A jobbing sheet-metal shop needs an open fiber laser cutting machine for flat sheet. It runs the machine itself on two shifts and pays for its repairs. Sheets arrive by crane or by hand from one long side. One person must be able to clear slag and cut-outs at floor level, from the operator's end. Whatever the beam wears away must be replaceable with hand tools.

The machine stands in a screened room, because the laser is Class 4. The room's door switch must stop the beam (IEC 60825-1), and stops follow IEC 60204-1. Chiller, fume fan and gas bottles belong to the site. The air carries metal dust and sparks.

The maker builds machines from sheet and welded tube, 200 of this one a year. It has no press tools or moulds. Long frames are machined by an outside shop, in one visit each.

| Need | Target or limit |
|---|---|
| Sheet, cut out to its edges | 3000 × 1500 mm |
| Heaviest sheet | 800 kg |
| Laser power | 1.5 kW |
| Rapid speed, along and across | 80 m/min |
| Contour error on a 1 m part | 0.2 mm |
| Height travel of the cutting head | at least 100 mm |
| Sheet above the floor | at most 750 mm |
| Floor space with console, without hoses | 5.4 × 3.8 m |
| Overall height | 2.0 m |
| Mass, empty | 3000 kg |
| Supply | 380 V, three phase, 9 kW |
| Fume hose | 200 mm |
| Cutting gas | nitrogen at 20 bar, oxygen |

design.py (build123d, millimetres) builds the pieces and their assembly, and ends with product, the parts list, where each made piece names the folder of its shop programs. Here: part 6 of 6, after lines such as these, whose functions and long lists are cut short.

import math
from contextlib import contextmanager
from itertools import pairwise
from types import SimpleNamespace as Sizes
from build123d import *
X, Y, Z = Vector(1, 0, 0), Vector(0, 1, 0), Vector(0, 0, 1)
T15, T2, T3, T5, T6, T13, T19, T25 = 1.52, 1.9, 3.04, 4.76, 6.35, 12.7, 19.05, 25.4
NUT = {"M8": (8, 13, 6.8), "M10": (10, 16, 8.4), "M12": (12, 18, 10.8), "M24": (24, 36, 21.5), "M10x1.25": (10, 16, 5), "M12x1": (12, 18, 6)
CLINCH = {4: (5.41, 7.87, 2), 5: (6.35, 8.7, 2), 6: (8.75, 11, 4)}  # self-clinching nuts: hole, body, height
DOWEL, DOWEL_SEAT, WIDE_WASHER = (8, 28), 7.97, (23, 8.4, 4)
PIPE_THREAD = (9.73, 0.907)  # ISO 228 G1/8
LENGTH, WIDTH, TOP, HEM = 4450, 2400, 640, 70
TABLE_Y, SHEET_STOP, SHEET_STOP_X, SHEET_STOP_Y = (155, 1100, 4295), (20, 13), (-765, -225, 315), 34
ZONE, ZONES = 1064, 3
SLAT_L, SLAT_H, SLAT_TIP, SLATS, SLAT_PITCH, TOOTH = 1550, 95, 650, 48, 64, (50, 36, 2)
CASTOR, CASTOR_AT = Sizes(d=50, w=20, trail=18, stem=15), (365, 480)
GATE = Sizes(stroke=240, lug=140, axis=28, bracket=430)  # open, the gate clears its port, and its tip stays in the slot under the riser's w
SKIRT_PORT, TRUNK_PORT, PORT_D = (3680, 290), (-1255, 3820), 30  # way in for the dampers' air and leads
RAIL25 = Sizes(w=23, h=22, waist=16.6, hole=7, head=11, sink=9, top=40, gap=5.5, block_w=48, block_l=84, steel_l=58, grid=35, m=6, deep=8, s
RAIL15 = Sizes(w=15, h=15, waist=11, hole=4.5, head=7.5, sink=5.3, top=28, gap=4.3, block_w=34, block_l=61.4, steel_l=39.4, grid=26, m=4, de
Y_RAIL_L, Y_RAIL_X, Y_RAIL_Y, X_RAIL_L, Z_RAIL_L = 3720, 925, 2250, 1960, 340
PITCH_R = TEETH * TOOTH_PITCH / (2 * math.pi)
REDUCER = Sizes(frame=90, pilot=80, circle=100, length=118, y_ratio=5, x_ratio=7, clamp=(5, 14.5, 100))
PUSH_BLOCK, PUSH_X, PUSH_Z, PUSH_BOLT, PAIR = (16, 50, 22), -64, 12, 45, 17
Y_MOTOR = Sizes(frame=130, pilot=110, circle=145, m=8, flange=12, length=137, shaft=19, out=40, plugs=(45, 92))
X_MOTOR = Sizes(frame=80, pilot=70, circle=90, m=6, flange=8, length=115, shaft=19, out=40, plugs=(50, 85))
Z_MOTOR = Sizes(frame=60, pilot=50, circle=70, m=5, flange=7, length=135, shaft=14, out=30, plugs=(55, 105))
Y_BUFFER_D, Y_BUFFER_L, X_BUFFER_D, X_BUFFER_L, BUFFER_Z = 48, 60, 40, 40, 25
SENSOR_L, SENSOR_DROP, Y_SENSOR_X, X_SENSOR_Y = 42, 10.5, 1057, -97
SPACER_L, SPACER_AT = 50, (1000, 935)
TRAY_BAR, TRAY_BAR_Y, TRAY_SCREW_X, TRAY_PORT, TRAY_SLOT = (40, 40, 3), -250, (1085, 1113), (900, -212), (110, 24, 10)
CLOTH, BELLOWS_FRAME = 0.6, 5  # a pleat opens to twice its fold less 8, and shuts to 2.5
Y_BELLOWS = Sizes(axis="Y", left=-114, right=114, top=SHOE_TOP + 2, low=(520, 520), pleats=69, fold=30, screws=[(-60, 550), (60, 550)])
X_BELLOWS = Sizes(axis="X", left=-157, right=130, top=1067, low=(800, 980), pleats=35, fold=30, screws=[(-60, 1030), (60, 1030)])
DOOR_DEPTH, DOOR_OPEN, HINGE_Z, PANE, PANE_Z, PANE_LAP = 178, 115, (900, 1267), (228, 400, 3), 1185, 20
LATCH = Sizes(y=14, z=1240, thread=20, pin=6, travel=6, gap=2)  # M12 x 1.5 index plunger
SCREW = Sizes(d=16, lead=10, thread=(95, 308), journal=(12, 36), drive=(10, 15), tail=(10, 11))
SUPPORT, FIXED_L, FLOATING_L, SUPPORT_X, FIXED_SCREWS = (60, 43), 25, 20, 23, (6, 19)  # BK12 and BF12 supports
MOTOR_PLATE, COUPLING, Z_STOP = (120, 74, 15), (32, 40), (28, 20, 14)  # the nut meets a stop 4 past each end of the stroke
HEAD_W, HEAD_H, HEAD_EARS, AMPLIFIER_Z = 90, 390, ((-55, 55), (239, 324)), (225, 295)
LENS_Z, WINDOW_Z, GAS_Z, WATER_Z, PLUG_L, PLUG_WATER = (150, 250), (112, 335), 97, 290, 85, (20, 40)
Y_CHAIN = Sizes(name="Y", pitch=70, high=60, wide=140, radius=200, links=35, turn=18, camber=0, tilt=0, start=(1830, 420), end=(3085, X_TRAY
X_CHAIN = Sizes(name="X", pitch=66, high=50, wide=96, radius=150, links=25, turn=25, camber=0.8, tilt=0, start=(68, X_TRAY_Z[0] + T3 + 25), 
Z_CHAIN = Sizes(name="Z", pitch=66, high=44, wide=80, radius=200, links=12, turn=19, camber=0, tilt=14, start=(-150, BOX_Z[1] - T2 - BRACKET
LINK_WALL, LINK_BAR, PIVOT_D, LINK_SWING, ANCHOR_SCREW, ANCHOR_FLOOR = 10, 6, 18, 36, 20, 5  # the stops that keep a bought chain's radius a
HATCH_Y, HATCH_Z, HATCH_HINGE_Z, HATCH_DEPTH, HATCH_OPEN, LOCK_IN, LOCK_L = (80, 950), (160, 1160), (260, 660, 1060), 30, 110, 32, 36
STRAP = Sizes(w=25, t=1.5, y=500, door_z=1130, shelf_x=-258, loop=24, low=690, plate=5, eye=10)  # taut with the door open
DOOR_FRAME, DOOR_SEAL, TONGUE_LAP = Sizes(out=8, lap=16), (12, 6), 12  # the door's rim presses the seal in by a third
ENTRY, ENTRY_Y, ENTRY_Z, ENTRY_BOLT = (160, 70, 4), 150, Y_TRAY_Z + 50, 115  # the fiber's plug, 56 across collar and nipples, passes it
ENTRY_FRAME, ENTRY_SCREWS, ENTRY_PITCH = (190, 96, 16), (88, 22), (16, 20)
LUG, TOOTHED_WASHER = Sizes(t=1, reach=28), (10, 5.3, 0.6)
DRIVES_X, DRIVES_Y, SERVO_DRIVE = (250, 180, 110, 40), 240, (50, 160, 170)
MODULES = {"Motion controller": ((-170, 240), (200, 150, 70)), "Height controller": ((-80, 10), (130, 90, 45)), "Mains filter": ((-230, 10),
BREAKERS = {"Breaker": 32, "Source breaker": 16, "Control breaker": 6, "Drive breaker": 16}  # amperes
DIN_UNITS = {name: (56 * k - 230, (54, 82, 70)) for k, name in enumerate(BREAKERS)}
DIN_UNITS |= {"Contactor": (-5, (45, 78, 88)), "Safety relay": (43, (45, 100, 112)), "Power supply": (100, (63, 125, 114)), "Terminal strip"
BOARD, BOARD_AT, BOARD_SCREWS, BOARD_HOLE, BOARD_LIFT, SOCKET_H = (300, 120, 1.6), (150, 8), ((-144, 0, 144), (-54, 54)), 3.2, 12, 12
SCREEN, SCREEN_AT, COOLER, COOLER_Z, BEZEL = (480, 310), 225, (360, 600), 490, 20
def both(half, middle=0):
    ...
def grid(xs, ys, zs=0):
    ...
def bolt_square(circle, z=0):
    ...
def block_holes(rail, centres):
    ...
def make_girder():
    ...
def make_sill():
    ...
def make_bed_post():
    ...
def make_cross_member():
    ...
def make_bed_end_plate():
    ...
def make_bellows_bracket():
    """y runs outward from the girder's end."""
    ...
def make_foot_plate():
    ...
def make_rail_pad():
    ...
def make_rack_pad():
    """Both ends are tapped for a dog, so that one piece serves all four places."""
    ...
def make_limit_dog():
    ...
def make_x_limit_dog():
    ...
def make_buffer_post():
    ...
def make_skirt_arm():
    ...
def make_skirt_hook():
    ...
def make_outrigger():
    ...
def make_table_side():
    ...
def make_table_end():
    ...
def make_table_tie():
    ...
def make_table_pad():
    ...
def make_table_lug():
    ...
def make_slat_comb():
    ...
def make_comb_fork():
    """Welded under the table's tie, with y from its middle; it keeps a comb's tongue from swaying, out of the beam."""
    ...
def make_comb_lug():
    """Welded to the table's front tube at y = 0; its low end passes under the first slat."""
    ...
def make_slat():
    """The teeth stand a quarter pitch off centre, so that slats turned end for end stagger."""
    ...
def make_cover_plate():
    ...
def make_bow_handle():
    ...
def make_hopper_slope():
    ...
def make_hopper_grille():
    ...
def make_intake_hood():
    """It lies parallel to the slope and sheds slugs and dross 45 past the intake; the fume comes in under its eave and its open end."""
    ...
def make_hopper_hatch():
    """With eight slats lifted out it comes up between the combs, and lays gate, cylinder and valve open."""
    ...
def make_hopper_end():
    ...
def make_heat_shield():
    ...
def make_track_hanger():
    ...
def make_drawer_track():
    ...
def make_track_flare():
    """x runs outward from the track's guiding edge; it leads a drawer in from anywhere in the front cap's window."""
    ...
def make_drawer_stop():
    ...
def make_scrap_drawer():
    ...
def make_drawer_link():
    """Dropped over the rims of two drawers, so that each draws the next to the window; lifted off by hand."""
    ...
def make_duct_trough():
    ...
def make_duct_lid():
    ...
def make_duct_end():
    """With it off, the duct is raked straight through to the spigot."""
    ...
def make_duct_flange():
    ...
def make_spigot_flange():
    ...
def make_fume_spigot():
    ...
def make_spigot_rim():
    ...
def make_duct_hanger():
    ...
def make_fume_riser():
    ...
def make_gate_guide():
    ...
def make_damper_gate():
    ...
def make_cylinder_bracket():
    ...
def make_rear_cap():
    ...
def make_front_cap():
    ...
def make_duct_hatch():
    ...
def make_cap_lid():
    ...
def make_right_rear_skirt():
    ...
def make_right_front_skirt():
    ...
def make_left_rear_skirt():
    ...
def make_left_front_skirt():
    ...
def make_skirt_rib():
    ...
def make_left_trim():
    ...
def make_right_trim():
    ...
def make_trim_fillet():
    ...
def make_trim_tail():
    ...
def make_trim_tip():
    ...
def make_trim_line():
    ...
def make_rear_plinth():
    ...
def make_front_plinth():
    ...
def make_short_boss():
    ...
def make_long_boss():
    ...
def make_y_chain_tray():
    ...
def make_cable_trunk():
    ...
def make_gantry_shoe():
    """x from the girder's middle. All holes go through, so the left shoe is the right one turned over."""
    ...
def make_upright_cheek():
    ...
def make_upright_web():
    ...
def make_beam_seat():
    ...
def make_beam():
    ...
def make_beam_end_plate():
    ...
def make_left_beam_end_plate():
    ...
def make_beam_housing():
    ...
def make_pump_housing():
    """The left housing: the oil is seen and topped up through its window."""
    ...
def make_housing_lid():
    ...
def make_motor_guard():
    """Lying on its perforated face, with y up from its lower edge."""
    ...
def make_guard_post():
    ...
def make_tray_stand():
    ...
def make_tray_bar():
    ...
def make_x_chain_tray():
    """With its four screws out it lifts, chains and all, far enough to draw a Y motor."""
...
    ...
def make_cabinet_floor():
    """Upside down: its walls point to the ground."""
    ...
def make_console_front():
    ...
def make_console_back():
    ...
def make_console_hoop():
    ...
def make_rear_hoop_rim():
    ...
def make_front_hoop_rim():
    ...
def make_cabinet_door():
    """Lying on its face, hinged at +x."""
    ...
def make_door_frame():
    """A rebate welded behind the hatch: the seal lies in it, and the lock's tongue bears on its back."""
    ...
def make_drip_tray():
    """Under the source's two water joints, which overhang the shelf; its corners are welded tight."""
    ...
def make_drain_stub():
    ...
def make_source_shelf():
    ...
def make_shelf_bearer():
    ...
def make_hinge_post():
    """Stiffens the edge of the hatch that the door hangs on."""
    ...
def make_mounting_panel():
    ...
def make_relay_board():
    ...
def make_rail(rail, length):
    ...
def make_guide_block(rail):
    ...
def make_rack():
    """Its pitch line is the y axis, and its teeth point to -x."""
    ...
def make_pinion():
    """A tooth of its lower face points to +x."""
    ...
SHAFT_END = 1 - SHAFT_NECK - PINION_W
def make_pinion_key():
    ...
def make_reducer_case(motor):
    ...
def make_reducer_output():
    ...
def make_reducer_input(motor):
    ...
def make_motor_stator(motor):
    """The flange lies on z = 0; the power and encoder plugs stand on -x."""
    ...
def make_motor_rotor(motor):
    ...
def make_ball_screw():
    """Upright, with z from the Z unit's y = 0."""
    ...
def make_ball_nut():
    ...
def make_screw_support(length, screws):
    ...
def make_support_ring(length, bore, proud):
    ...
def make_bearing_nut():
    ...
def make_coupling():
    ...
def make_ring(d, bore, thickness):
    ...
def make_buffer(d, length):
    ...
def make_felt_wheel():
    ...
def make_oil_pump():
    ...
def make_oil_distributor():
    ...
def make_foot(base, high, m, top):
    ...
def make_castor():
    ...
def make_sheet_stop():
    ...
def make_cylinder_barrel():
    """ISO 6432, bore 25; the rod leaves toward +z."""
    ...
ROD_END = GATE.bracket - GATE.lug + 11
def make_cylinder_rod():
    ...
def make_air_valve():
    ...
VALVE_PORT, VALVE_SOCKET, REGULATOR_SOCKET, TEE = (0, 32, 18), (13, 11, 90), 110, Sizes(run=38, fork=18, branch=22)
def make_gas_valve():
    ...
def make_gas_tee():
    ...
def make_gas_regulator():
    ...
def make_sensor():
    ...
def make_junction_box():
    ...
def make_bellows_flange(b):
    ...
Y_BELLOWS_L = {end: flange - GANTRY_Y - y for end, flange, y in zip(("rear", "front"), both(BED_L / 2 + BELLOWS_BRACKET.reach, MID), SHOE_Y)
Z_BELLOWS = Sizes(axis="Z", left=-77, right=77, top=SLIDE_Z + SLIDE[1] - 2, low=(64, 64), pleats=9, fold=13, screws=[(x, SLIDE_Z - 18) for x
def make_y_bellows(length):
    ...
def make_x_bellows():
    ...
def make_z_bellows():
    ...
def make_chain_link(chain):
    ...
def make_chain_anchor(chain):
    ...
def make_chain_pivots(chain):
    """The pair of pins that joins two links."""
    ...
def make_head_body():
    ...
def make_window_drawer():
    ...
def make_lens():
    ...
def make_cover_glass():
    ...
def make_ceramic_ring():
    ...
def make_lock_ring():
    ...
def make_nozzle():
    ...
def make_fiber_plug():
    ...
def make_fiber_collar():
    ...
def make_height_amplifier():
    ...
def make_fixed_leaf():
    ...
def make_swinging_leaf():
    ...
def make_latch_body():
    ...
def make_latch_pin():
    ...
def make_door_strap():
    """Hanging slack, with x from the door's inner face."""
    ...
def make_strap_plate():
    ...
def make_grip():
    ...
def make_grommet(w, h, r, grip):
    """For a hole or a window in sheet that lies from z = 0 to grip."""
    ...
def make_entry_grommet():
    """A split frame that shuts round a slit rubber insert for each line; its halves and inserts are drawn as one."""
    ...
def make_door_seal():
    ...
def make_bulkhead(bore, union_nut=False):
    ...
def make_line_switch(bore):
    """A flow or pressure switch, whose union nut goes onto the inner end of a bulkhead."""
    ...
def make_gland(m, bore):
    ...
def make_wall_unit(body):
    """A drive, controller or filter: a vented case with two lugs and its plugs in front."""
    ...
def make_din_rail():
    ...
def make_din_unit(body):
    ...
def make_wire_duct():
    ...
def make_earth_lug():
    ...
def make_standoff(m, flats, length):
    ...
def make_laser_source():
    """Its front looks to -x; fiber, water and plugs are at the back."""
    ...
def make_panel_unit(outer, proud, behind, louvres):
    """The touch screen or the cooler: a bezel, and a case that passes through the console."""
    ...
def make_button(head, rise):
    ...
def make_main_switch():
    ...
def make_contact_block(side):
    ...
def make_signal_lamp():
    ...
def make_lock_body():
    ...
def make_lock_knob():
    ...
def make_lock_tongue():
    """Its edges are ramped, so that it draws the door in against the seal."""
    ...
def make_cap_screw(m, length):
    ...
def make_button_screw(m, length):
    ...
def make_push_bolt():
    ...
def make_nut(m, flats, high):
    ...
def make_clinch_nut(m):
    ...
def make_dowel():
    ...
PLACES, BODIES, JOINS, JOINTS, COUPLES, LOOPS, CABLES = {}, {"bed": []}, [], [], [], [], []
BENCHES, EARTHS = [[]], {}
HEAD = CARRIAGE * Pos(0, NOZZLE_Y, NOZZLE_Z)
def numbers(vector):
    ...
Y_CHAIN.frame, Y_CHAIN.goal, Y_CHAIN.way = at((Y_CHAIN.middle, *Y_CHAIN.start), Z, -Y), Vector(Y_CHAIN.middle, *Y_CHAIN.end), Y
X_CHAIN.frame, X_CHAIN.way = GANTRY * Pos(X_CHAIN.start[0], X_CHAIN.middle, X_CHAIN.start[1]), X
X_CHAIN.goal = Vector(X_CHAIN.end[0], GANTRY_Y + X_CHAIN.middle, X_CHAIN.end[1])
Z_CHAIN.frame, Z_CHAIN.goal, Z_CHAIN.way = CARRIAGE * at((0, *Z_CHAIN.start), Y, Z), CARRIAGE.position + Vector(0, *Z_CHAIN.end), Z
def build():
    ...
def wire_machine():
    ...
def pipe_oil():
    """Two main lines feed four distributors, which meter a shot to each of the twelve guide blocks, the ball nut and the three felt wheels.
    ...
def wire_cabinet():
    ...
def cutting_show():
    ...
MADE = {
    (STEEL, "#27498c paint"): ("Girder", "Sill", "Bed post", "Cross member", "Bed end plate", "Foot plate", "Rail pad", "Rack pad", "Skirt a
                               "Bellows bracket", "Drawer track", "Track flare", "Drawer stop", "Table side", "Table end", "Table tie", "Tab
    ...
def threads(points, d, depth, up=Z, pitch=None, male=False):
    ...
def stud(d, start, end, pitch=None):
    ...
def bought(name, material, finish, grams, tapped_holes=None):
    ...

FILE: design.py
def list_pieces():
    origin = [(0, 0, 0)]
    guide25, guide15, rack_set = "profile rail and carriage 25, standard, 26.5 kN", "profile rail and carriage 15, standard, 11.4 kN", "helical rack and pinion set, module 2, 30 teeth, hardened and ground"
    ball_screw, head = "ball screw and nut 16 x 10, 10.8 kN", "fiber laser cutting head 1.5 kW, QBH, F100 / F150, focus motor with its driver 24 V 15 W, set by 0 to 10 V, capacitive sensor"
    cylinder, hinge, lock = f"round air cylinder 25 x {GATE.stroke}, 295 N at 6 bar", "torque hinge 44 x 42, 1.2 N m, for M4", "quarter-turn cam lock 22 mm, wing knob locked by a key, ramped tongue, IP65"
    fiber, latch = "QBH fiber plug with locking sleeve, 50 micron core, water cooled", "index plunger M12x1.5, pin 6, travel 6, no rest position"
    stop, start, main = "emergency stop button 22 mm, twist release, two NC contacts 24 V 3 A", "push button 22 mm, one NO contact 24 V 3 A", "lockable main switch 22 mm, 3 pole 40 A 380 V"
    pieces = {name: {"folder": name.lower().replace(" ", "_"), "material": material, "finish": finish} for (material, finish), names in MADE.items() for name in names}
    pieces |= {
        "Y rail": bought(guide25, "bearing steel", "ground steel", 11170),
        "X rail": bought(guide25, "bearing steel", "ground steel", 5720),
        "Z rail": bought(guide15, "bearing steel", "ground steel", 490),
        "Guide block 25": bought(guide25, "bearing steel", "ground steel", 510, threads(block_holes(RAIL25, [(0, 0, RAIL25.top)]), 6, RAIL25.deep)),
        "Guide block 15": bought(guide15, "bearing steel", "ground steel", 180, threads(block_holes(RAIL15, [(0, 0, RAIL15.top)]), 4, RAIL15.deep)),
        "Rack": bought(rack_set, "steel C45", "ground steel", 6700),
        "Pinion": bought(rack_set, "case-hardening steel 16MnCr5", "ground steel", 540),
        "Pinion key": bought("parallel key DIN 6885 A 6 x 6 x 20", "steel C45", "steel", 5),
        "Ball screw": bought(ball_screw, "bearing steel", "ground steel", 380, stud(12, SCREW.thread[1] + SCREW.journal[1], SCREW.thread[1] + 22, 1)),
        "Ball nut": bought(ball_screw, "bearing steel", "ground steel", 230),
        "Fixed support": bought("ball screw support BK12, paired angular contact bearings 7001", "steel", "blackened steel", 370),
        "Fixed support ring": bought("ball screw support BK12, paired angular contact bearings 7001", "bearing steel", "ground steel", 40),
        "Floating support": bought("ball screw support BF12, ball bearing 6000", "steel", "blackened steel", 300),
        "Floating support ring": bought("ball screw support BF12, ball bearing 6000", "bearing steel", "ground steel", 35),
        "Bearing nut": bought("ball screw lock nut M12 x 1 with set screw", "steel C45", "blackened steel", 13, threads([(0, 0, 7)], 12, 7, pitch=1)),
        "Coupling": bought("clamp disc coupling 32 x 40, bores 10 and 14, 6 N m", "aluminium", "aluminium", 70),
        "Z stop": bought("rubber stop ring 28 x 20 x 14, 90 Shore A", "rubber NBR", "black rubber", 5),
        "Buffer": bought(f"cellular polyurethane buffer {Y_BUFFER_D} x {Y_BUFFER_L}, 215 J, 13 kN, stud M8", "polyurethane", "#c98a2b plastic", 100, stud(8, 0, -16)),
        "X buffer": bought(f"cellular polyurethane buffer {X_BUFFER_D} x {X_BUFFER_L}, 100 J, 9 kN, stud M8", "polyurethane", "black plastic", 55, stud(8, 0, -16)),
        "Felt wheel": bought("felt lubrication wheel, module 2, on a hollow M8 axle", "steel and felt", "#d8d0b8 plastic", 60, stud(8, 14, 0)),
        "Oil pump": bought("oil pump 24 V 12 W, 15 bar, 0.3 litre, with relief valve and level switch", "PC", "#d9b95a plastic", 650),
        "Oil distributor": bought("piston oil distributor, five outlets of 0.03 cm3 a shot with check valves, spare ones plugged", "aluminium and brass", "brass", 90),
        "Machine foot": bought("machine levelling foot M24 x 100, base 120, 2500 kg", "steel", "zinc steel", 2200, stud(24, 125, 37)),
        "Cabinet foot": bought("levelling foot M12 x 120, base 60, 500 kg", "steel", "zinc steel", 330, stud(12, 140, 22)),
        "Castor": bought(f"swivel castor, steel wheel 50 x 20, {HEM} high, stem M10, 60 kg", "steel", "zinc steel", 400, stud(10, CASTOR.stem, 0)),
        "Sheet stop": bought(f"hardened rest button {SHEET_STOP[0]} x {SHEET_STOP[1]}, stud M6", "steel C45", "blackened steel", 35, stud(6, 0, -8)),
        "Cylinder barrel": bought(cylinder, "stainless steel 304 and aluminium", "aluminium", 260, stud(22, 22, 0, 1.5)),
        "Cylinder rod": bought(cylinder, "stainless steel", "chrome", 200, stud(10, ROD_END, ROD_END - 22, 1.25)),
        "Cylinder nut": bought("mounting nut M22 x 1.5", "steel", "zinc steel", 30, threads([(0, 0, 8)], 22, 8, pitch=1.5)),
        "Air valve": bought("pneumatic solenoid valve 5/2, G1/8, 24 V DC 3 W", "aluminium", "aluminium", 180),
        "Gas valve": bought("gas solenoid valve 2/2 with check valve and compression unions, 30 bar, cleaned for oxygen, 24 V DC 8 W", "brass", "#e4e4e0 plastic", 520, threads([VALVE_PORT], PIPE_THREAD[0], 9, Y, PIPE_THREAD[1])),
        "Gas tee": bought("male run compression tee G1/8, 30 bar, cleaned for oxygen", "brass", "nickel", 55, stud(PIPE_THREAD[0], 0, -7, PIPE_THREAD[1])),
        "Gas regulator": bought("proportional oxygen regulator 0 to 9 bar, 24 V 3 W", "aluminium", "#e4e4e0 plastic", 420),
        "Proximity switch": bought("inductive proximity switch M12 x 1, 4 mm, PNP, 24 V", "brass", "nickel", 24, stud(12, SENSOR_L - 4, 2, 1)),
        "Junction box": bought("sensor and valve junction box, 7 x M8, 24 V 2 A, with moulded 12-core trunk lead", "PBT-GF30", "#d9b520 plastic", 60),
        "Head body": bought(head, "aluminium", "aluminium", 3600, threads(grid(HEAD_W / 2, 0, AMPLIFIER_Z), 4, 8, X) + stud(40, HEAD_H, HEAD_H - 26, 1.5)),
        "Lens": bought(head, "glass", "clear", 7),
        "Cover glass": bought(head, "glass", "clear", 3),
        "Window drawer": bought(head, "aluminium", "#3f9a4a paint", 90),
        "Ceramic ring": bought(head, "ceramic", "white plastic", 30),
        "Lock ring": bought(head, "stainless steel", "stainless steel", 60),
        "Nozzle": bought(head, "copper", "copper", 40),
        "Fiber plug": bought(fiber, "stainless steel", "stainless steel", 300),
        "Fiber collar": bought(fiber, "stainless steel", "stainless steel", 170, threads([(0, 0, 3)], 40, 23, pitch=1.5)),
        "Height amplifier": bought("capacitive height amplifier 24 V 1 W", "aluminium", "black paint", 90),
        "Fixed hinge leaf": bought(hinge, "zinc", "black paint", 30),
        "Swinging hinge leaf": bought(hinge, "zinc", "black paint", 25),
        "Latch body": bought(latch, "steel", "blackened steel", 20, stud(12, 0, -LATCH.thread, 1.5)),
        "Latch pin": bought(latch, "steel and PA6", "black plastic", 17),
        "Lock body": bought(lock, "zinc", "chrome", 45, stud(22, 0, -20, 1.5)),
        "Lock nut": bought(lock, "zinc", "zinc steel", 8, threads([(0, 0, 5)], 22, 5, pitch=1.5)),
        "Lock knob": bought(lock, "zinc", "black paint", 48, threads([(0, 0, -LOCK_L - 3)], 4, 10, -Z)),
        "Lock tongue": bought(lock, "steel", "zinc steel", 21),
        "Door strap": bought("door check strap 25 x 810 with eyelets and M5 nut plate, 3 kN", "polyester webbing", "black fabric", 30),
        "Strap plate": bought("door check strap 25 x 810 with eyelets and M5 nut plate, 3 kN", "steel", "zinc steel", 23, threads([(0, 0, STRAP.plate)], 5, STRAP.plate)),
        "Grip": bought("snap-in recessed grip 170 x 44", "ABS", "black plastic", 22),
        "Door seal": bought(f"self-adhesive EPDM foam strip {DOOR_SEAL[0]} x {DOOR_SEAL[1]}", "foam", "black rubber", 50),
        "Bulkhead fitting": bought("bulkhead push-in fitting M16 x 1.5 for air tube 8, 16 bar", "brass", "nickel", 35, stud(16, 0, -18, 1.5)),
        "Water bulkhead": bought("bulkhead compression fitting M16 x 1.5 for water tube 6, 40 bar", "brass", "nickel", 55, stud(16, 0, -18, 1.5)),
        "Gas bulkhead": bought("bulkhead compression fitting M16 x 1.5 for tube 8, 60 bar, cleaned for oxygen", "brass", "brass", 50, stud(16, 0, -18, 1.5)),
        "Flow switch": bought("inline water flow switch 1 l/min for tube 6, union nut M16 x 1.5, 24 V", "brass", "nickel", 140, threads(origin, 16, 9, -Z, 1.5)),
        "Pressure switch": bought("inline gas pressure switch 1 to 30 bar for tube 8, union nut M16 x 1.5, cleaned for oxygen, 24 V", "brass", "brass", 140, threads(origin, 16, 9, -Z, 1.5)),
        "Round grommet": bought("open grommet for a hole of 30 in sheet of 2", "rubber EPDM", "black rubber", 2.3),
        "Plate grommet": bought("open grommet for a hole of 30 in sheet of 3", "rubber EPDM", "black rubber", 2.6),
        "Tray grommet": bought("edge grommet 110 x 24", "rubber EPDM", "black rubber", 7),
        "Entry grommet": bought(f"split cable entry frame {ENTRY[0]} x {ENTRY[1]} with slit EPDM inserts, IP54", "PA6", "black plastic", 220, threads(grid(*map(both, ENTRY_SCREWS)), 4, 9)),
        "Signal gland": bought("cable gland M16 x 1.5", "PA6", "grey plastic", 9, stud(16, 0, -11, 1.5)),
        "Mains gland": bought("cable gland M25 x 1.5", "PA6", "grey plastic", 20, stud(25, 0, -11, 1.5)),
        "Hose gland": bought("cable gland M25 x 1.5 with reducing seal, clamps 9 to 13", "PA6", "grey plastic", 22, stud(25, 0, -11, 1.5)),
        "Gland nut": bought("gland lock nut M25 x 1.5", "PA6", "grey plastic", 3, threads([(0, 0, 6)], 25, 6, pitch=1.5)),
        "Servo drive": bought("AC servo drive 380 V 1 kW, 3.5 A rated, 10.5 A peak, EtherCAT, 24 V logic supply, braking resistor, safe torque off", "aluminium and PC", "#d9d6cc plastic", 1600),
        "Motion controller": bought("industrial PC with laser motion card, 24 V 40 W", "aluminium", "dark grey paint", 2200),
        "Height controller": bought("capacitive height controller 24 V 6 W", "aluminium", "grey paint", 550),
        "Mains filter": bought("mains filter 3 x 380 V 32 A", "steel", "zinc steel", 1100),
        **{name: bought(f"circuit breaker 3 pole C{amperes}, 380 V", "PA6 V0", "white plastic", 350) for name, amperes in BREAKERS.items()},
        "Contactor": bought("contactor 3 pole 18 A 380 V with mirror contact, coil 24 V", "PA6 V0", "dark grey plastic", 400),
        "Safety relay": bought("two-channel safety relay 24 V 6 A, four instant and four 0.3 s delayed contacts, feedback loop", "PA6 V0", "yellow plastic", 380),
        "Power supply": bought("DIN rail power supply 380 V to 24 V 10 A", "aluminium", "aluminium", 1000),
        "Terminal strip": bought("terminal strip, 12 ways, six of them earth, 6 mm2, 41 A", "PA6 V0", "grey plastic", 300),
        "DIN rail": bought("top-hat rail EN 60715 35 x 7.5", "steel", "zinc steel", 210),
        "Wire duct": bought("slotted wire duct 36 x 50", "PVC", "grey plastic", 170),
        "Earth lug": bought("crimp ring terminal M5, 6 mm2", "copper", "tin", 4),
        "Earth washer": bought("serrated lock washer 5.3, DIN 6798", "spring steel", "zinc steel", 0.35),
        "Standoff": bought("hexagon standoff M3 x 12, male and female", "brass", "brass", 2.5, stud(3, 0, -6) + threads([(0, 0, BOARD_LIFT)], 3, 7)),
        "Housing spacer": bought(f"hexagon standoff M5 x {SPACER_L}, male and female", "steel", "zinc steel", 22, stud(5, 0, -8) + threads([(0, 0, SPACER_L)], 5, 7)),
        "Laser source": bought("fiber laser source 1.5 kW, 1080 nm, 19 inch, 380 V 5.3 kW, water cooled", "aluminium and steel", "#c9ced6 paint", 55000),
        "Touch screen": bought("panel touch screen 19 inch, 24 V 25 W", "aluminium and glass", "#15171c plastic", 4500),
        "Cabinet cooler": bought("cabinet air conditioner 380 V 400 W", "steel", "#dcdcd6 paint", 19000),
        "Stop button": bought(stop, "PA6", "red plastic", 30, stud(22, 0, -13, 1.5)),
        "Stop contacts": bought(stop, "PA6 V0", "grey plastic", 35, threads(origin, 22, 12, pitch=1.5)),
        "Start button": bought(start, "PA6", "green plastic", 16, stud(22, 0, -13, 1.5)),
        "Start contacts": bought(start, "PA6 V0", "grey plastic", 35, threads(origin, 22, 12, pitch=1.5)),
        "Main switch": bought(main, "PA6", "red plastic", 60, stud(22, 0, -13, 1.5)),
        "Main contacts": bought(main, "PA6 V0", "grey plastic", 160, threads(origin, 22, 12, pitch=1.5)),
        "Signal lamp": bought("LED signal lamp 24 V 3 W on a swivel foot", "PC", "#f2f2ee plastic", 250, stud(16, 0, -14, 1.5)),
        "Push bolt": {"bought": f"ISO4017 M8x{PUSH_BOLT}"},
        "Wide washer": bought("hardened clamping washer 8.4 x 23 x 4, DIN 6340", "steel C45", "blackened steel", 11),
        **{f"Clinch nut M{m}": {"bought": f"CLINCH M{m}"} for m in CLINCH},
        "Dowel": {"bought": f"ISO2338 {DOWEL[0]}x{DOWEL[1]}"},
    }
    for axis, motor, rating, grams in (("Y", Y_MOTOR, "380 V 850 W, 5.4 N m, 14 N m peak", (4300, 1200)), ("X", X_MOTOR, "380 V 750 W, 2.4 N m, 7.2 N m peak", (1800, 600)), ("Z", Z_MOTOR, "380 V 400 W, 1.3 N m, 3.8 N m peak, 24 V brake", (1250, 450))):
        name = f"AC servo motor {rating}, to 3000 rpm, flange {motor.frame}, 17 bit encoder"
        pieces |= {f"{axis} motor stator": bought(name, "aluminium and steel", "black paint", grams[0]), f"{axis} motor rotor": bought(name, "steel", "ground steel", grams[1])}
    for axis, motor, ratio, grams in (("Y", Y_MOTOR, REDUCER.y_ratio, 3200), ("X", X_MOTOR, REDUCER.x_ratio, 2400)):
        name = f"planetary reducer {ratio}:1, frame {REDUCER.frame}, 3 arcmin, clamp hub {motor.shaft}"
        pieces |= {f"{axis} reducer case": bought(name, "aluminium and steel", "aluminium", grams, threads(bolt_square(REDUCER.circle), 6, 14, -Z) + threads(bolt_square(motor.circle, REDUCER.length), motor.m, 18)),
                   f"{axis} reducer output": bought(name, "steel", "ground steel", 950, threads([(0, 0, SHAFT_END)], 8, 19, -Z)), f"{axis} reducer input": bought(name, "steel", "ground steel", 350, threads([(-1, *REDUCER.clamp[1:])], 5, 12, X))}
    for name, b, grams in (("Rear", Y_BELLOWS, (1100, 140)), ("Front", Y_BELLOWS, (1100, 140)), ("X", X_BELLOWS, (950, 240)), ("Z", Z_BELLOWS, (70, 40))):
        unit = f"pleated {b.axis} way cover, flame-retardant fabric, {b.pleats} pleats, with end flange"
        pieces[f"{name} bellows"] = bought(unit, "fabric", "#3d393a fabric", grams[0])
        pieces[f"{b.axis} bellows flange"] = bought(unit, "aluminium", "#3d393a paint", grams[1], threads([(x, BELLOWS_FRAME / 2, z) for x, z in b.screws], 5, BELLOWS_FRAME, Y))
    for chain, grams in ((Y_CHAIN, 190), (X_CHAIN, 130), (Z_CHAIN, 105)):
        name = f"drag chain {chain.high - 2 * LINK_BAR} x {chain.wide - 2 * LINK_WALL}, pitch {chain.pitch}, R{chain.radius}"
        pieces |= {f"{chain.name} chain {part}": bought(name, "PA6-GF30", "#2b2b2f plastic", grams) for part in ("link", "anchor")}
        pieces[f"{chain.name} chain pivots"] = bought(name, "PA6", "#e8c22e plastic", 6)
    for name in PLACES:
        kind, _, thread = name.rpartition(" ")
        if kind in ("Cap screw", "Button screw"):
            pieces[name] = {"bought": f"ISO4762 {thread}"} if kind == "Cap screw" else {"bought": f"ISO7380 {thread}", "finish": "blackened steel" if thread[1] == "6" else "zinc steel"}
        elif kind == "Nut" and thread in NUT:
            pieces[name] = {"bought": f"{'ISO4035' if 'x' in thread else 'ISO4032'} {thread}"}
    return pieces


def copies(name, piece):
    return [place * piece for place in PLACES[name]]


if __name__ == "__main__":
    build()
    wire_machine()
    pipe_oil()
    wire_cabinet()
    assembly = Compound(children=[
        *copies("Sill", make_sill()),  # Sill
        *copies("Foot plate", make_foot_plate()),  # Foot plate
        *copies("Bed post", make_bed_post()),  # Bed post
        *copies("Girder", make_girder()),  # Girder
        *copies("Rail pad", make_rail_pad()),  # Rail pad
        *copies("Rack pad", make_rack_pad()),  # Rack pad
        *copies("Bed end plate", make_bed_end_plate()),  # Bed end plate
        *copies("Bellows bracket", make_bellows_bracket()),  # Bellows bracket
        *copies("Skirt arm", make_skirt_arm()),  # Skirt arm
        *copies("Skirt hook", make_skirt_hook()),  # Skirt hook
        *copies("Outrigger", make_outrigger()),  # Outrigger
        *copies("Cross member", make_cross_member()),  # Cross member
        *copies("Track hanger", make_track_hanger()),  # Track hanger
        *copies("Drawer track", make_drawer_track()),  # Drawer track
        *copies("Track flare", make_track_flare()),  # Track flare
        *copies("Drawer stop", make_drawer_stop()),  # Drawer stop
        *copies("Table pad", make_table_pad()),  # Table pad
        *copies("Duct trough", make_duct_trough()),  # Duct trough
        *copies("Duct lid", make_duct_lid()),  # Duct lid
        *copies("Clinch nut M4", make_clinch_nut(4)),  # Clinch nut M4
        *copies("Duct end", make_duct_end()),  # Duct end
        *copies("Duct flange", make_duct_flange()),  # Duct flange
        *copies("Duct hanger", make_duct_hanger()),  # Duct hanger
        *copies("Gate guide", make_gate_guide()),  # Gate guide
        *copies("Fume riser", make_fume_riser()),  # Fume riser
        *copies("Cylinder bracket", make_cylinder_bracket()),  # Cylinder bracket
        *copies("Damper gate", make_damper_gate()),  # Damper gate
        *copies("Cylinder barrel", make_cylinder_barrel()),  # Cylinder barrel
        *copies("Cylinder rod", make_cylinder_rod()),  # Cylinder rod
        *copies("Cylinder nut", make_nut(22, 32, 8)),  # Cylinder nut
        *copies("Nut M10x1.25", make_nut(*NUT["M10x1.25"])),  # Nut M10x1.25
        *copies("Air valve", make_air_valve()),  # Air valve
        *copies("Cap screw M4x25", make_cap_screw(4, 25)),  # Cap screw M4x25
        *copies("Spigot flange", make_spigot_flange()),  # Spigot flange
        *copies("Fume spigot", make_fume_spigot()),  # Fume spigot
        *copies("Spigot rim", make_spigot_rim()),  # Spigot rim
        *copies("Cap screw M6x10", make_cap_screw(6, 10)),  # Cap screw M6x10
        *copies("Nut M24", make_nut(*NUT["M24"])),  # Nut M24
        *copies("Machine foot", make_foot(120, 25, 24, 125)),  # Machine foot
        *copies("Earth washer", make_ring(*TOOTHED_WASHER)),  # Earth washer
        *copies("Earth lug", make_earth_lug()),  # Earth lug
        *copies("Button screw M5x10", make_button_screw(5, 10)),  # Button screw M5x10
        *copies("Hopper grille", make_hopper_grille()),  # Hopper grille
        *copies("Hopper slope", make_hopper_slope()),  # Hopper slope
        *copies("Hopper end", make_hopper_end()),  # Hopper end
        *copies("Intake hood", make_intake_hood()),  # Intake hood
        *copies("Hopper hatch", make_hopper_hatch()),  # Hopper hatch
        *copies("Heat shield", make_heat_shield()),  # Heat shield
        *copies("Cap screw M6x16", make_cap_screw(6, 16)),  # Cap screw M6x16
        *copies("Table side", make_table_side()),  # Table side
        *copies("Table end", make_table_end()),  # Table end
        *copies("Table tie", make_table_tie()),  # Table tie
        *copies("Comb fork", make_comb_fork()),  # Comb fork
        *copies("Comb lug", make_comb_lug()),  # Comb lug
        *copies("Slat comb", make_slat_comb()),  # Slat comb
        *copies("Table lug", make_table_lug()),  # Table lug
        *copies("Cap screw M12x25", make_cap_screw(12, 25)),  # Cap screw M12x25
        *copies("Sheet stop", make_sheet_stop()),  # Sheet stop
        *copies("Slat", make_slat()),  # Slat
        *copies("Cover plate", make_cover_plate()),  # Cover plate
        *copies("Bow handle", make_bow_handle()),  # Bow handle
        *copies("Button screw M6x10", make_button_screw(6, 10)),  # Button screw M6x10
        *copies("Y rail", make_rail(RAIL25, Y_RAIL_L)),  # Y rail
        *copies("Cap screw M6x25", make_cap_screw(6, 25)),  # Cap screw M6x25
        *copies("Rack", make_rack()),  # Rack
        *copies("Guide block 25", make_guide_block(RAIL25)),  # Guide block 25
        *copies("Buffer post", make_buffer_post()),  # Buffer post
        *copies("Cap screw M8x45", make_cap_screw(8, 45)),  # Cap screw M8x45
        *copies("Buffer", make_buffer(Y_BUFFER_D, Y_BUFFER_L)),  # Buffer
        *copies("Limit dog", make_limit_dog()),  # Limit dog
        *copies("X buffer", make_buffer(X_BUFFER_D, X_BUFFER_L)),  # X buffer
        *copies("X limit dog", make_x_limit_dog()),  # X limit dog
        *copies("Gantry shoe", make_gantry_shoe()),  # Gantry shoe
        *copies("Upright web", make_upright_web()),  # Upright web
        *copies("Upright cheek", make_upright_cheek()),  # Upright cheek
        *copies("Beam seat", make_beam_seat()),  # Beam seat
        *copies("Y reducer case", make_reducer_case(Y_MOTOR)),  # Y reducer case
        *copies("Y reducer output", make_reducer_output()),  # Y reducer output
        *copies("Y reducer input", make_reducer_input(Y_MOTOR)),  # Y reducer input
        *copies("Drive plate", make_drive_plate()),  # Drive plate
        *copies("Wide washer", make_ring(*WIDE_WASHER)),  # Wide washer
        *copies("Cap screw M8x35", make_cap_screw(8, 35)),  # Cap screw M8x35
        *copies("Pinion key", make_pinion_key()),  # Pinion key
        *copies("Pinion", make_pinion()),  # Pinion
        *copies("Pinion washer", make_pinion_washer()),  # Pinion washer
        *copies("Cap screw M8x20", make_cap_screw(8, 20)),  # Cap screw M8x20
        *copies("Felt wheel", make_felt_wheel()),  # Felt wheel
        *copies("Push block", make_push_block()),  # Push block
        *copies("Nut M8", make_nut(*NUT["M8"])),  # Nut M8
        *copies("Push bolt", make_push_bolt()),  # Push bolt
        *copies("Cap screw M6x35", make_cap_screw(6, 35)),  # Cap screw M6x35
        *copies("Guard post", make_guard_post()),  # Guard post
        *copies("Cap screw M6x30", make_cap_screw(6, 30)),  # Cap screw M6x30
        *copies("Y motor stator", make_motor_stator(Y_MOTOR)),  # Y motor stator
        *copies("Y motor rotor", make_motor_rotor(Y_MOTOR)),  # Y motor rotor
        *copies("Cap screw M8x25", make_cap_screw(8, 25)),  # Cap screw M8x25
        *copies("Cap screw M5x16", make_cap_screw(5, 16)),  # Cap screw M5x16
        *copies("Proximity switch", make_sensor()),  # Proximity switch
        *copies("Nut M12x1", make_nut(*NUT["M12x1"])),  # Nut M12x1
        *copies("Striker", make_striker()),  # Striker
        *copies("Cap screw M10x35", make_cap_screw(10, 35)),  # Cap screw M10x35
        *copies("Oil distributor", make_oil_distributor()),  # Oil distributor
        *copies("Y bellows flange", make_bellows_flange(Y_BELLOWS)),  # Y bellows flange
        *copies("Rear bellows", make_y_bellows(Y_BELLOWS_L["rear"])),  # Rear bellows
        *copies("Front bellows", make_y_bellows(Y_BELLOWS_L["front"])),  # Front bellows
        *copies("Junction box", make_junction_box()),  # Junction box
        *copies("Button screw M4x8", make_button_screw(4, 8)),  # Button screw M4x8
        *copies("Beam", make_beam()),  # Beam
        *copies("X rail", make_rail(RAIL25, X_RAIL_L)),  # X rail
        *copies("Cap screw M10x30", make_cap_screw(10, 30)),  # Cap screw M10x30
        *copies("Dowel", make_dowel()),  # Dowel
        *copies("Tray stand", make_tray_stand()),  # Tray stand
        *copies("Clinch nut M6", make_clinch_nut(6)),  # Clinch nut M6
        *copies("Cap screw M6x12", make_cap_screw(6, 12)),  # Cap screw M6x12
        *copies("Tray bar", make_tray_bar()),  # Tray bar
        *copies("X chain tray", make_x_chain_tray()),  # X chain tray
        *copies("Tray grommet", make_grommet(*TRAY_SLOT, T3)),  # Tray grommet
        *copies("Carriage apron", make_carriage_apron()),  # Carriage apron
        *copies("Carriage deck", make_carriage_deck()),  # Carriage deck
        *copies("Carriage gusset", make_carriage_gusset()),  # Carriage gusset
        *copies("X reducer case", make_reducer_case(X_MOTOR)),  # X reducer case
        *copies("X reducer output", make_reducer_output()),  # X reducer output
        *copies("X reducer input", make_reducer_input(X_MOTOR)),  # X reducer input
        *copies("Cap screw M6x20", make_cap_screw(6, 20)),  # Cap screw M6x20
        *copies("X motor stator", make_motor_stator(X_MOTOR)),  # X motor stator
        *copies("X motor rotor", make_motor_rotor(X_MOTOR)),  # X motor rotor
        *copies("Left beam end plate", make_left_beam_end_plate()),  # Left beam end plate
        *copies("Clinch nut M5", make_clinch_nut(5)),  # Clinch nut M5
        *copies("Plate grommet", make_grommet(PORT_D, PORT_D, PORT_D / 2, T3)),  # Plate grommet
        *copies("Beam end plate", make_beam_end_plate()),  # Beam end plate
        *copies("Oil pump", make_oil_pump()),  # Oil pump
        *copies("Z body", make_z_body()),  # Z body
        *copies("Z rail", make_rail(RAIL15, Z_RAIL_L)),  # Z rail
        *copies("Cap screw M4x20", make_cap_screw(4, 20)),  # Cap screw M4x20
        *copies("Guide block 15", make_guide_block(RAIL15)),  # Guide block 15
        *copies("Ball screw", make_ball_screw()),  # Ball screw
        *copies("Ball nut", make_ball_nut()),  # Ball nut
        *copies("Nut block", make_nut_block()),  # Nut block
        *copies("Cap screw M5x20", make_cap_screw(5, 20)),  # Cap screw M5x20
        *copies("Fixed support", make_screw_support(FIXED_L, FIXED_SCREWS)),  # Fixed support
        *copies("Fixed support ring", make_support_ring(FIXED_L, SCREW.journal[0], 1)),  # Fixed support ring
        *copies("Z stop", make_ring(*Z_STOP)),  # Z stop
        *copies("Floating support", make_screw_support(FLOATING_L, FLOATING_L / 2)),  # Floating support
        *copies("Floating support ring", make_support_ring(FLOATING_L, SCREW.tail[0], 0)),  # Floating support ring
        *copies("Bearing nut", make_bearing_nut()),  # Bearing nut
        *copies("Coupling", make_coupling()),  # Coupling
        *copies("Cap screw M5x50", make_cap_screw(5, 50)),  # Cap screw M5x50
        *copies("Z motor plate", make_z_motor_plate()),  # Z motor plate
        *copies("Z motor stator", make_motor_stator(Z_MOTOR)),  # Z motor stator
        *copies("Z motor rotor", make_motor_rotor(Z_MOTOR)),  # Z motor rotor
        *copies("Z slide", make_z_slide()),  # Z slide
        *copies("Cap screw M4x16", make_cap_screw(4, 16)),  # Cap screw M4x16
        *copies("Z foot plate", make_z_foot_plate()),  # Z foot plate
        *copies("Z bellows flange", make_bellows_flange(Z_BELLOWS)),  # Z bellows flange
        *copies("Z bellows", make_z_bellows()),  # Z bellows
        *copies("Z sensor strip", make_z_sensor_strip()),  # Z sensor strip
        *copies("Chain mast", make_chain_mast()),  # Chain mast
        *copies("Head body", make_head_body()),  # Head body
        *copies("Lens", make_lens()),  # Lens
        *copies("Cover glass", make_cover_glass()),  # Cover glass
        *copies("Window drawer", make_window_drawer()),  # Window drawer
        *copies("Ceramic ring", make_ceramic_ring()),  # Ceramic ring
        *copies("Lock ring", make_lock_ring()),  # Lock ring
        *copies("Nozzle", make_nozzle()),  # Nozzle
        *copies("Fiber plug", make_fiber_plug()),  # Fiber plug
        *copies("Fiber collar", make_fiber_collar()),  # Fiber collar
        *copies("Height amplifier", make_height_amplifier()),  # Height amplifier
        *copies("Box floor", make_box_floor()),  # Box floor
        *copies("Left box side", make_left_box_side()),  # Left box side
        *copies("Right box side", make_right_box_side()),  # Right box side
        *copies("Box rim", make_box_rim()),  # Box rim
        *copies("Chain bracket", make_chain_bracket()),  # Chain bracket
        *copies("Door keeper", make_door_keeper()),  # Door keeper
        *copies("Gas regulator", make_gas_regulator()),  # Gas regulator
        *copies("Gas valve", make_gas_valve()),  # Gas valve
        *copies("Gas tee", make_gas_tee()),  # Gas tee
        *copies("X chain anchor", make_chain_anchor(X_CHAIN)),  # X chain anchor
        *copies("X chain pivots", make_chain_pivots(X_CHAIN)),  # X chain pivots
        *copies("X chain link", make_chain_link(X_CHAIN)),  # X chain link
        *copies("Button screw M4x10", make_button_screw(4, 10)),  # Button screw M4x10
        *copies("Box roof", make_box_roof()),  # Box roof
        *copies("Z chain anchor", make_chain_anchor(Z_CHAIN)),  # Z chain anchor
        *copies("Z chain pivots", make_chain_pivots(Z_CHAIN)),  # Z chain pivots
        *copies("Z chain link", make_chain_link(Z_CHAIN)),  # Z chain link
        *copies("X bellows flange", make_bellows_flange(X_BELLOWS)),  # X bellows flange
        *copies("X bellows", make_x_bellows()),  # X bellows
        *copies("Head door", make_head_door()),  # Head door
        *copies("Door pane", make_door_pane()),  # Door pane
        *copies("Latch body", make_latch_body()),  # Latch body
        *copies("Latch pin", make_latch_pin()),  # Latch pin
        *copies("Nut M12x1.5", make_nut(*NUT["M12x1.5"])),  # Nut M12x1.5
        *copies("Fixed hinge leaf", make_fixed_leaf()),  # Fixed hinge leaf
        *copies("Swinging hinge leaf", make_swinging_leaf()),  # Swinging hinge leaf
        *copies("Beam housing", make_beam_housing()),  # Beam housing
        *copies("Pump housing", make_pump_housing()),  # Pump housing
        *copies("Housing spacer", make_standoff(5, 8, SPACER_L)),  # Housing spacer
        *copies("Housing lid", make_housing_lid()),  # Housing lid
        *copies("Button screw M5x8", make_button_screw(5, 8)),  # Button screw M5x8
        *copies("Motor guard", make_motor_guard()),  # Motor guard
        *copies("Rear cap", make_rear_cap()),  # Rear cap
        *copies("Cap lid", make_cap_lid()),  # Cap lid
        *copies("Front cap", make_front_cap()),  # Front cap
        *copies("Duct hatch", make_duct_hatch()),  # Duct hatch
        *copies("Left rear skirt", make_left_rear_skirt()),  # Left rear skirt
        *copies("Skirt rib", make_skirt_rib()),  # Skirt rib
        *copies("Left trim", make_left_trim()),  # Left trim
        *copies("Short boss", make_short_boss()),  # Short boss
        *copies("Trim fillet", make_trim_fillet()),  # Trim fillet
        *copies("Grip", make_grip()),  # Grip
        *copies("Rear plinth", make_rear_plinth()),  # Rear plinth
        *copies("Long boss", make_long_boss()),  # Long boss
        *copies("Left front skirt", make_left_front_skirt()),  # Left front skirt
        *copies("Trim tail", make_trim_tail()),  # Trim tail
        *copies("Trim tip", make_trim_tip()),  # Trim tip
        *copies("Trim line", make_trim_line()),  # Trim line
        *copies("Front plinth", make_front_plinth()),  # Front plinth
        *copies("Right rear skirt", make_right_rear_skirt()),  # Right rear skirt
        *copies("Right trim", make_right_trim()),  # Right trim
        *copies("Right front skirt", make_right_front_skirt()),  # Right front skirt
        *copies("Y chain tray", make_y_chain_tray()),  # Y chain tray
        *copies("Cable trunk", make_cable_trunk()),  # Cable trunk
        *copies("Round grommet", make_grommet(PORT_D, PORT_D, PORT_D / 2, T2)),  # Round grommet
        *copies("Bulkhead fitting", make_bulkhead(8)),  # Bulkhead fitting
        *copies("Water bulkhead", make_bulkhead(6, union_nut=True)),  # Water bulkhead
        *copies("Gas bulkhead", make_bulkhead(8, union_nut=True)),  # Gas bulkhead
        *copies("Flow switch", make_line_switch(6)),  # Flow switch
        *copies("Pressure switch", make_line_switch(8)),  # Pressure switch
        *copies("Nut M16x1.5", make_nut(*NUT["M16x1.5"])),  # Nut M16x1.5
        *copies("Y chain anchor", make_chain_anchor(Y_CHAIN)),  # Y chain anchor
        *copies("Y chain pivots", make_chain_pivots(Y_CHAIN)),  # Y chain pivots
        *copies("Y chain link", make_chain_link(Y_CHAIN)),  # Y chain link
        *copies("Scrap drawer", make_scrap_drawer()),  # Scrap drawer
        *copies("Drawer link", make_drawer_link()),  # Drawer link
        *copies("Castor", make_castor()),  # Castor
        *copies("Nut M10", make_nut(*NUT["M10"])),  # Nut M10
        *copies("Cap screw M8x12", make_cap_screw(8, 12)),  # Cap screw M8x12
        *copies("Cabinet floor", make_cabinet_floor()),  # Cabinet floor
        *copies("Left cabinet side", make_left_cabinet_side()),  # Left cabinet side
        *copies("Right cabinet side", make_right_cabinet_side()),  # Right cabinet side
        *copies("Console front", make_console_front()),  # Console front
        *copies("Shelf bearer", make_shelf_bearer()),  # Shelf bearer
        *copies("Hinge post", make_hinge_post()),  # Hinge post
        *copies("Source shelf", make_source_shelf()),  # Source shelf
        *copies("Drip tray", make_drip_tray()),  # Drip tray
        *copies("Drain stub", make_drain_stub()),  # Drain stub
        *copies("Door frame", make_door_frame()),  # Door frame

        *copies("Door seal", make_door_seal()),  # Door seal
        *copies("Cabinet roof", make_cabinet_roof()),  # Cabinet roof
        *copies("Cabinet back", make_cabinet_back()),  # Cabinet back
        *copies("Console back", make_console_back()),  # Console back
        *copies("Console hoop", make_console_hoop()),  # Console hoop
        *copies("Rear hoop rim", make_rear_hoop_rim()),  # Rear hoop rim
        *copies("Front hoop rim", make_front_hoop_rim()),  # Front hoop rim
        *copies("Nut M12", make_nut(*NUT["M12"])),  # Nut M12
        *copies("Cabinet foot", make_foot(60, 16, 12, 140)),  # Cabinet foot
        *copies("Mounting panel", make_mounting_panel()),  # Mounting panel
        *copies("Servo drive", make_wall_unit(SERVO_DRIVE)),  # Servo drive
        *copies("Motion controller", make_wall_unit(MODULES["Motion controller"][1])),  # Motion controller
        *copies("Height controller", make_wall_unit(MODULES["Height controller"][1])),  # Height controller
        *copies("Mains filter", make_wall_unit(MODULES["Mains filter"][1])),  # Mains filter
        *copies("Wire duct", make_wire_duct()),  # Wire duct
        *copies("DIN rail", make_din_rail()),  # DIN rail
        *copies("Breaker", make_din_unit(DIN_UNITS["Breaker"][1])),  # Breaker
        *copies("Source breaker", make_din_unit(DIN_UNITS["Source breaker"][1])),  # Source breaker
        *copies("Control breaker", make_din_unit(DIN_UNITS["Control breaker"][1])),  # Control breaker
        *copies("Drive breaker", make_din_unit(DIN_UNITS["Drive breaker"][1])),  # Drive breaker
        *copies("Contactor", make_din_unit(DIN_UNITS["Contactor"][1])),  # Contactor
        *copies("Safety relay", make_din_unit(DIN_UNITS["Safety relay"][1])),  # Safety relay
        *copies("Power supply", make_din_unit(DIN_UNITS["Power supply"][1])),  # Power supply
        *copies("Terminal strip", make_din_unit(DIN_UNITS["Terminal strip"][1])),  # Terminal strip
        *copies("Standoff", make_standoff(3, 5.5, BOARD_LIFT)),  # Standoff
        *copies("Relay board", make_relay_board()),  # Relay board
        *copies("Cap screw M3x6", make_cap_screw(3, 6)),  # Cap screw M3x6
        *copies("Laser source", make_laser_source()),  # Laser source
        *copies("Touch screen", make_panel_unit(SCREEN, 6, 45, 0)),  # Touch screen
        *copies("Cabinet cooler", make_panel_unit(COOLER, 20, 160, 16)),  # Cabinet cooler
        *copies("Stop button", make_button(40, 39)),  # Stop button
        *copies("Stop contacts", make_contact_block(30)),  # Stop contacts
        *copies("Start button", make_button(26, 18)),  # Start button
        *copies("Start contacts", make_contact_block(30)),  # Start contacts
        *copies("Main switch", make_main_switch()),  # Main switch
        *copies("Main contacts", make_contact_block(60)),  # Main contacts
        *copies("Signal lamp", make_signal_lamp()),  # Signal lamp
        *copies("Mains gland", make_gland(25, 16)),  # Mains gland
        *copies("Gland nut", make_nut(25, 32, 6)),  # Gland nut
        *copies("Signal gland", make_gland(16, 7)),  # Signal gland
        *copies("Hose gland", make_gland(25, 12)),  # Hose gland
        *copies("Entry grommet", make_entry_grommet()),  # Entry grommet
        *copies("Strap plate", make_strap_plate()),  # Strap plate
        *copies("Door strap", make_door_strap()),  # Door strap
        *copies("Cabinet door", make_cabinet_door()),  # Cabinet door
        *copies("Lock body", make_lock_body()),  # Lock body
        *copies("Lock knob", make_lock_knob()),  # Lock knob
        *copies("Lock nut", make_nut(22, 27, 5)),  # Lock nut
        *copies("Lock tongue", make_lock_tongue()),  # Lock tongue
    ])

    EFFICIENCY = 0.92  # of a reducer with its rack, or of the ball screw
    Y_THRUST, X_THRUST, Z_THRUST = (EFFICIENCY * 1000 * gain for gain in (2 * REDUCER.y_ratio / PITCH_R, REDUCER.x_ratio / PITCH_R, 2 * math.pi / SCREW.lead))  # N for each N m
    product = {
        "name": "Fiber laser cutting machine 3015",
        "yearly": 200,
        "pieces": list_pieces(),
        "bodies": BODIES,
        "joins": JOINS,
        "joints": JOINTS,
        "stops": [{"joint": "head door", "at": DOOR_OPEN, "between": ["Head door-1", "Left box side-1"]}],
        "couples": COUPLES,
        "loops": LOOPS,
        "slings": [*([f"{end} bellows-{k}", "bed", "gantry"] for end in ("Rear", "Front") for k in (1, 2)), ["X bellows-1", "gantry", "carriage"], ["Z bellows-1", "carriage", "slide"], ["Door strap-1", "bed", "cabinet door"]],
        "drives": [
            {"joint": "y", "by": ["Y motor stator-1", "Y motor rotor-1"], "rated": round(5.4 * Y_THRUST), "peak": round(14 * Y_THRUST), "speed": 1333, "brake": False},
            {"joint": "x", "by": ["X motor stator-1", "X motor rotor-1"], "rated": round(2.4 * X_THRUST), "peak": round(7.2 * X_THRUST), "speed": 1333, "brake": False},
            {"joint": "z", "by": ["Z motor stator-1", "Z motor rotor-1"], "rated": round(1.3 * Z_THRUST), "peak": round(3.8 * Z_THRUST), "speed": 500, "brake": True},
            *({"joint": f"damper {k + 1}", "by": [f"Cylinder barrel-{k + 1}", f"Cylinder rod-{k + 1}"], "rated": 170, "peak": 247, "speed": 400, "brake": False} for k in range(ZONES)),
        ],
        "tools": [{"on": "Nozzle-1", "at": numbers(HEAD.position), "payload_kg": 0}],
        # Supply rails
        #   380 V, 3 phase, 32 A: gland, main switch, breaker, filter; then three branches, each behind its own breaker:
        #     C16 to the source (5.3 kW, 8.5 A); C6 to the cooler (0.4 kW) and the 24 V supply;
        #     C16 through the contactor (18 A) to the four servo drives (6 A from the mains in all; 3.5 A rated, 10.5 A peak to each motor)
        #   Earth, 6 mm2: terminal strip to the panel, shell, door, bed, gantry and carriage; the sheet by the slats, the bare combs and the combs' screws
        #   24 V, 10 A, of which 8.6 are drawn: power supply to the motion controller and screen, height controller, the drives' logic, safety relay and relay board (fused 4 A)
        # Loads and inputs
        #   Y right, Y left, X and Z motors: drives 1 to 4, orange leads of 1.5 mm2; encoders: the same drives, green leads; all through the chains
        #   Z brake, 0.3 A: a pair in the Z motor's lead, from drive 4's brake output, which the safety relay feeds
        #   Oxygen and nitrogen valves, 0.33 A each: board relays 1 and 2, by the carriage's junction box
        #   Oxygen regulator, 0.13 A, and focus drive, 0.6 A: 24 V and a 0 to 10 V set point from the motion controller, a screened lead each
        #   Height amplifier: its own screened lead to the height controller, which also lifts Z as soon as the nozzle touches
        #   Damper valves, 0.13 A each: relays 3 to 5; signal lamp: relay 6; start of chiller and fume fan: relay 7; oil pump, 0.5 A: relay 8, by the gantry's junction box
        #   Nine proximity switches and the oil level: the board's inputs, by the two junction boxes
        #   Water flow of the head, oxygen and nitrogen pressure, chiller's alarm: the board's inputs; the controller fires only while they are good
        #   The source's key stays at remote, so the cabinet stays locked in use
        #   Three stop buttons in series, on the console and both ends of the gantry: two channels to the safety relay (IEC 60204-1, stop category 1)
        #   In series with them, by a four-core lead through a gland of its own: the door switch of the screened work area (IEC 60825-1 remote interlock)
        #     at once: the source's interlock and the gas valves open, and the motion controller brakes all axes (0.12 s from full speed)
        #     after 0.3 s: both channels of safe torque off on all four drives, the Z brake, and the contactor, whose mirror contact must close before a restart
        "cables": CABLES,
        "order": BENCHES[0],
        "show": cutting_show(),
        "carries": [{"on": [f"Slat-{k + 1}" for k in range(SLATS)], "newtons": 7850}],  # a sheet of 800 kg
        "spec": {
            "grams": 2450000,
            "volts": 380,
            "watts": 9000,
            "flows": [{"of": "nitrogen", "bar": 20, "in": numbers(HEAD.position + (-61, 0, GAS_Z)), "out": numbers(HEAD.position + Z * 2), "bore": 1.4}],
        },
    }
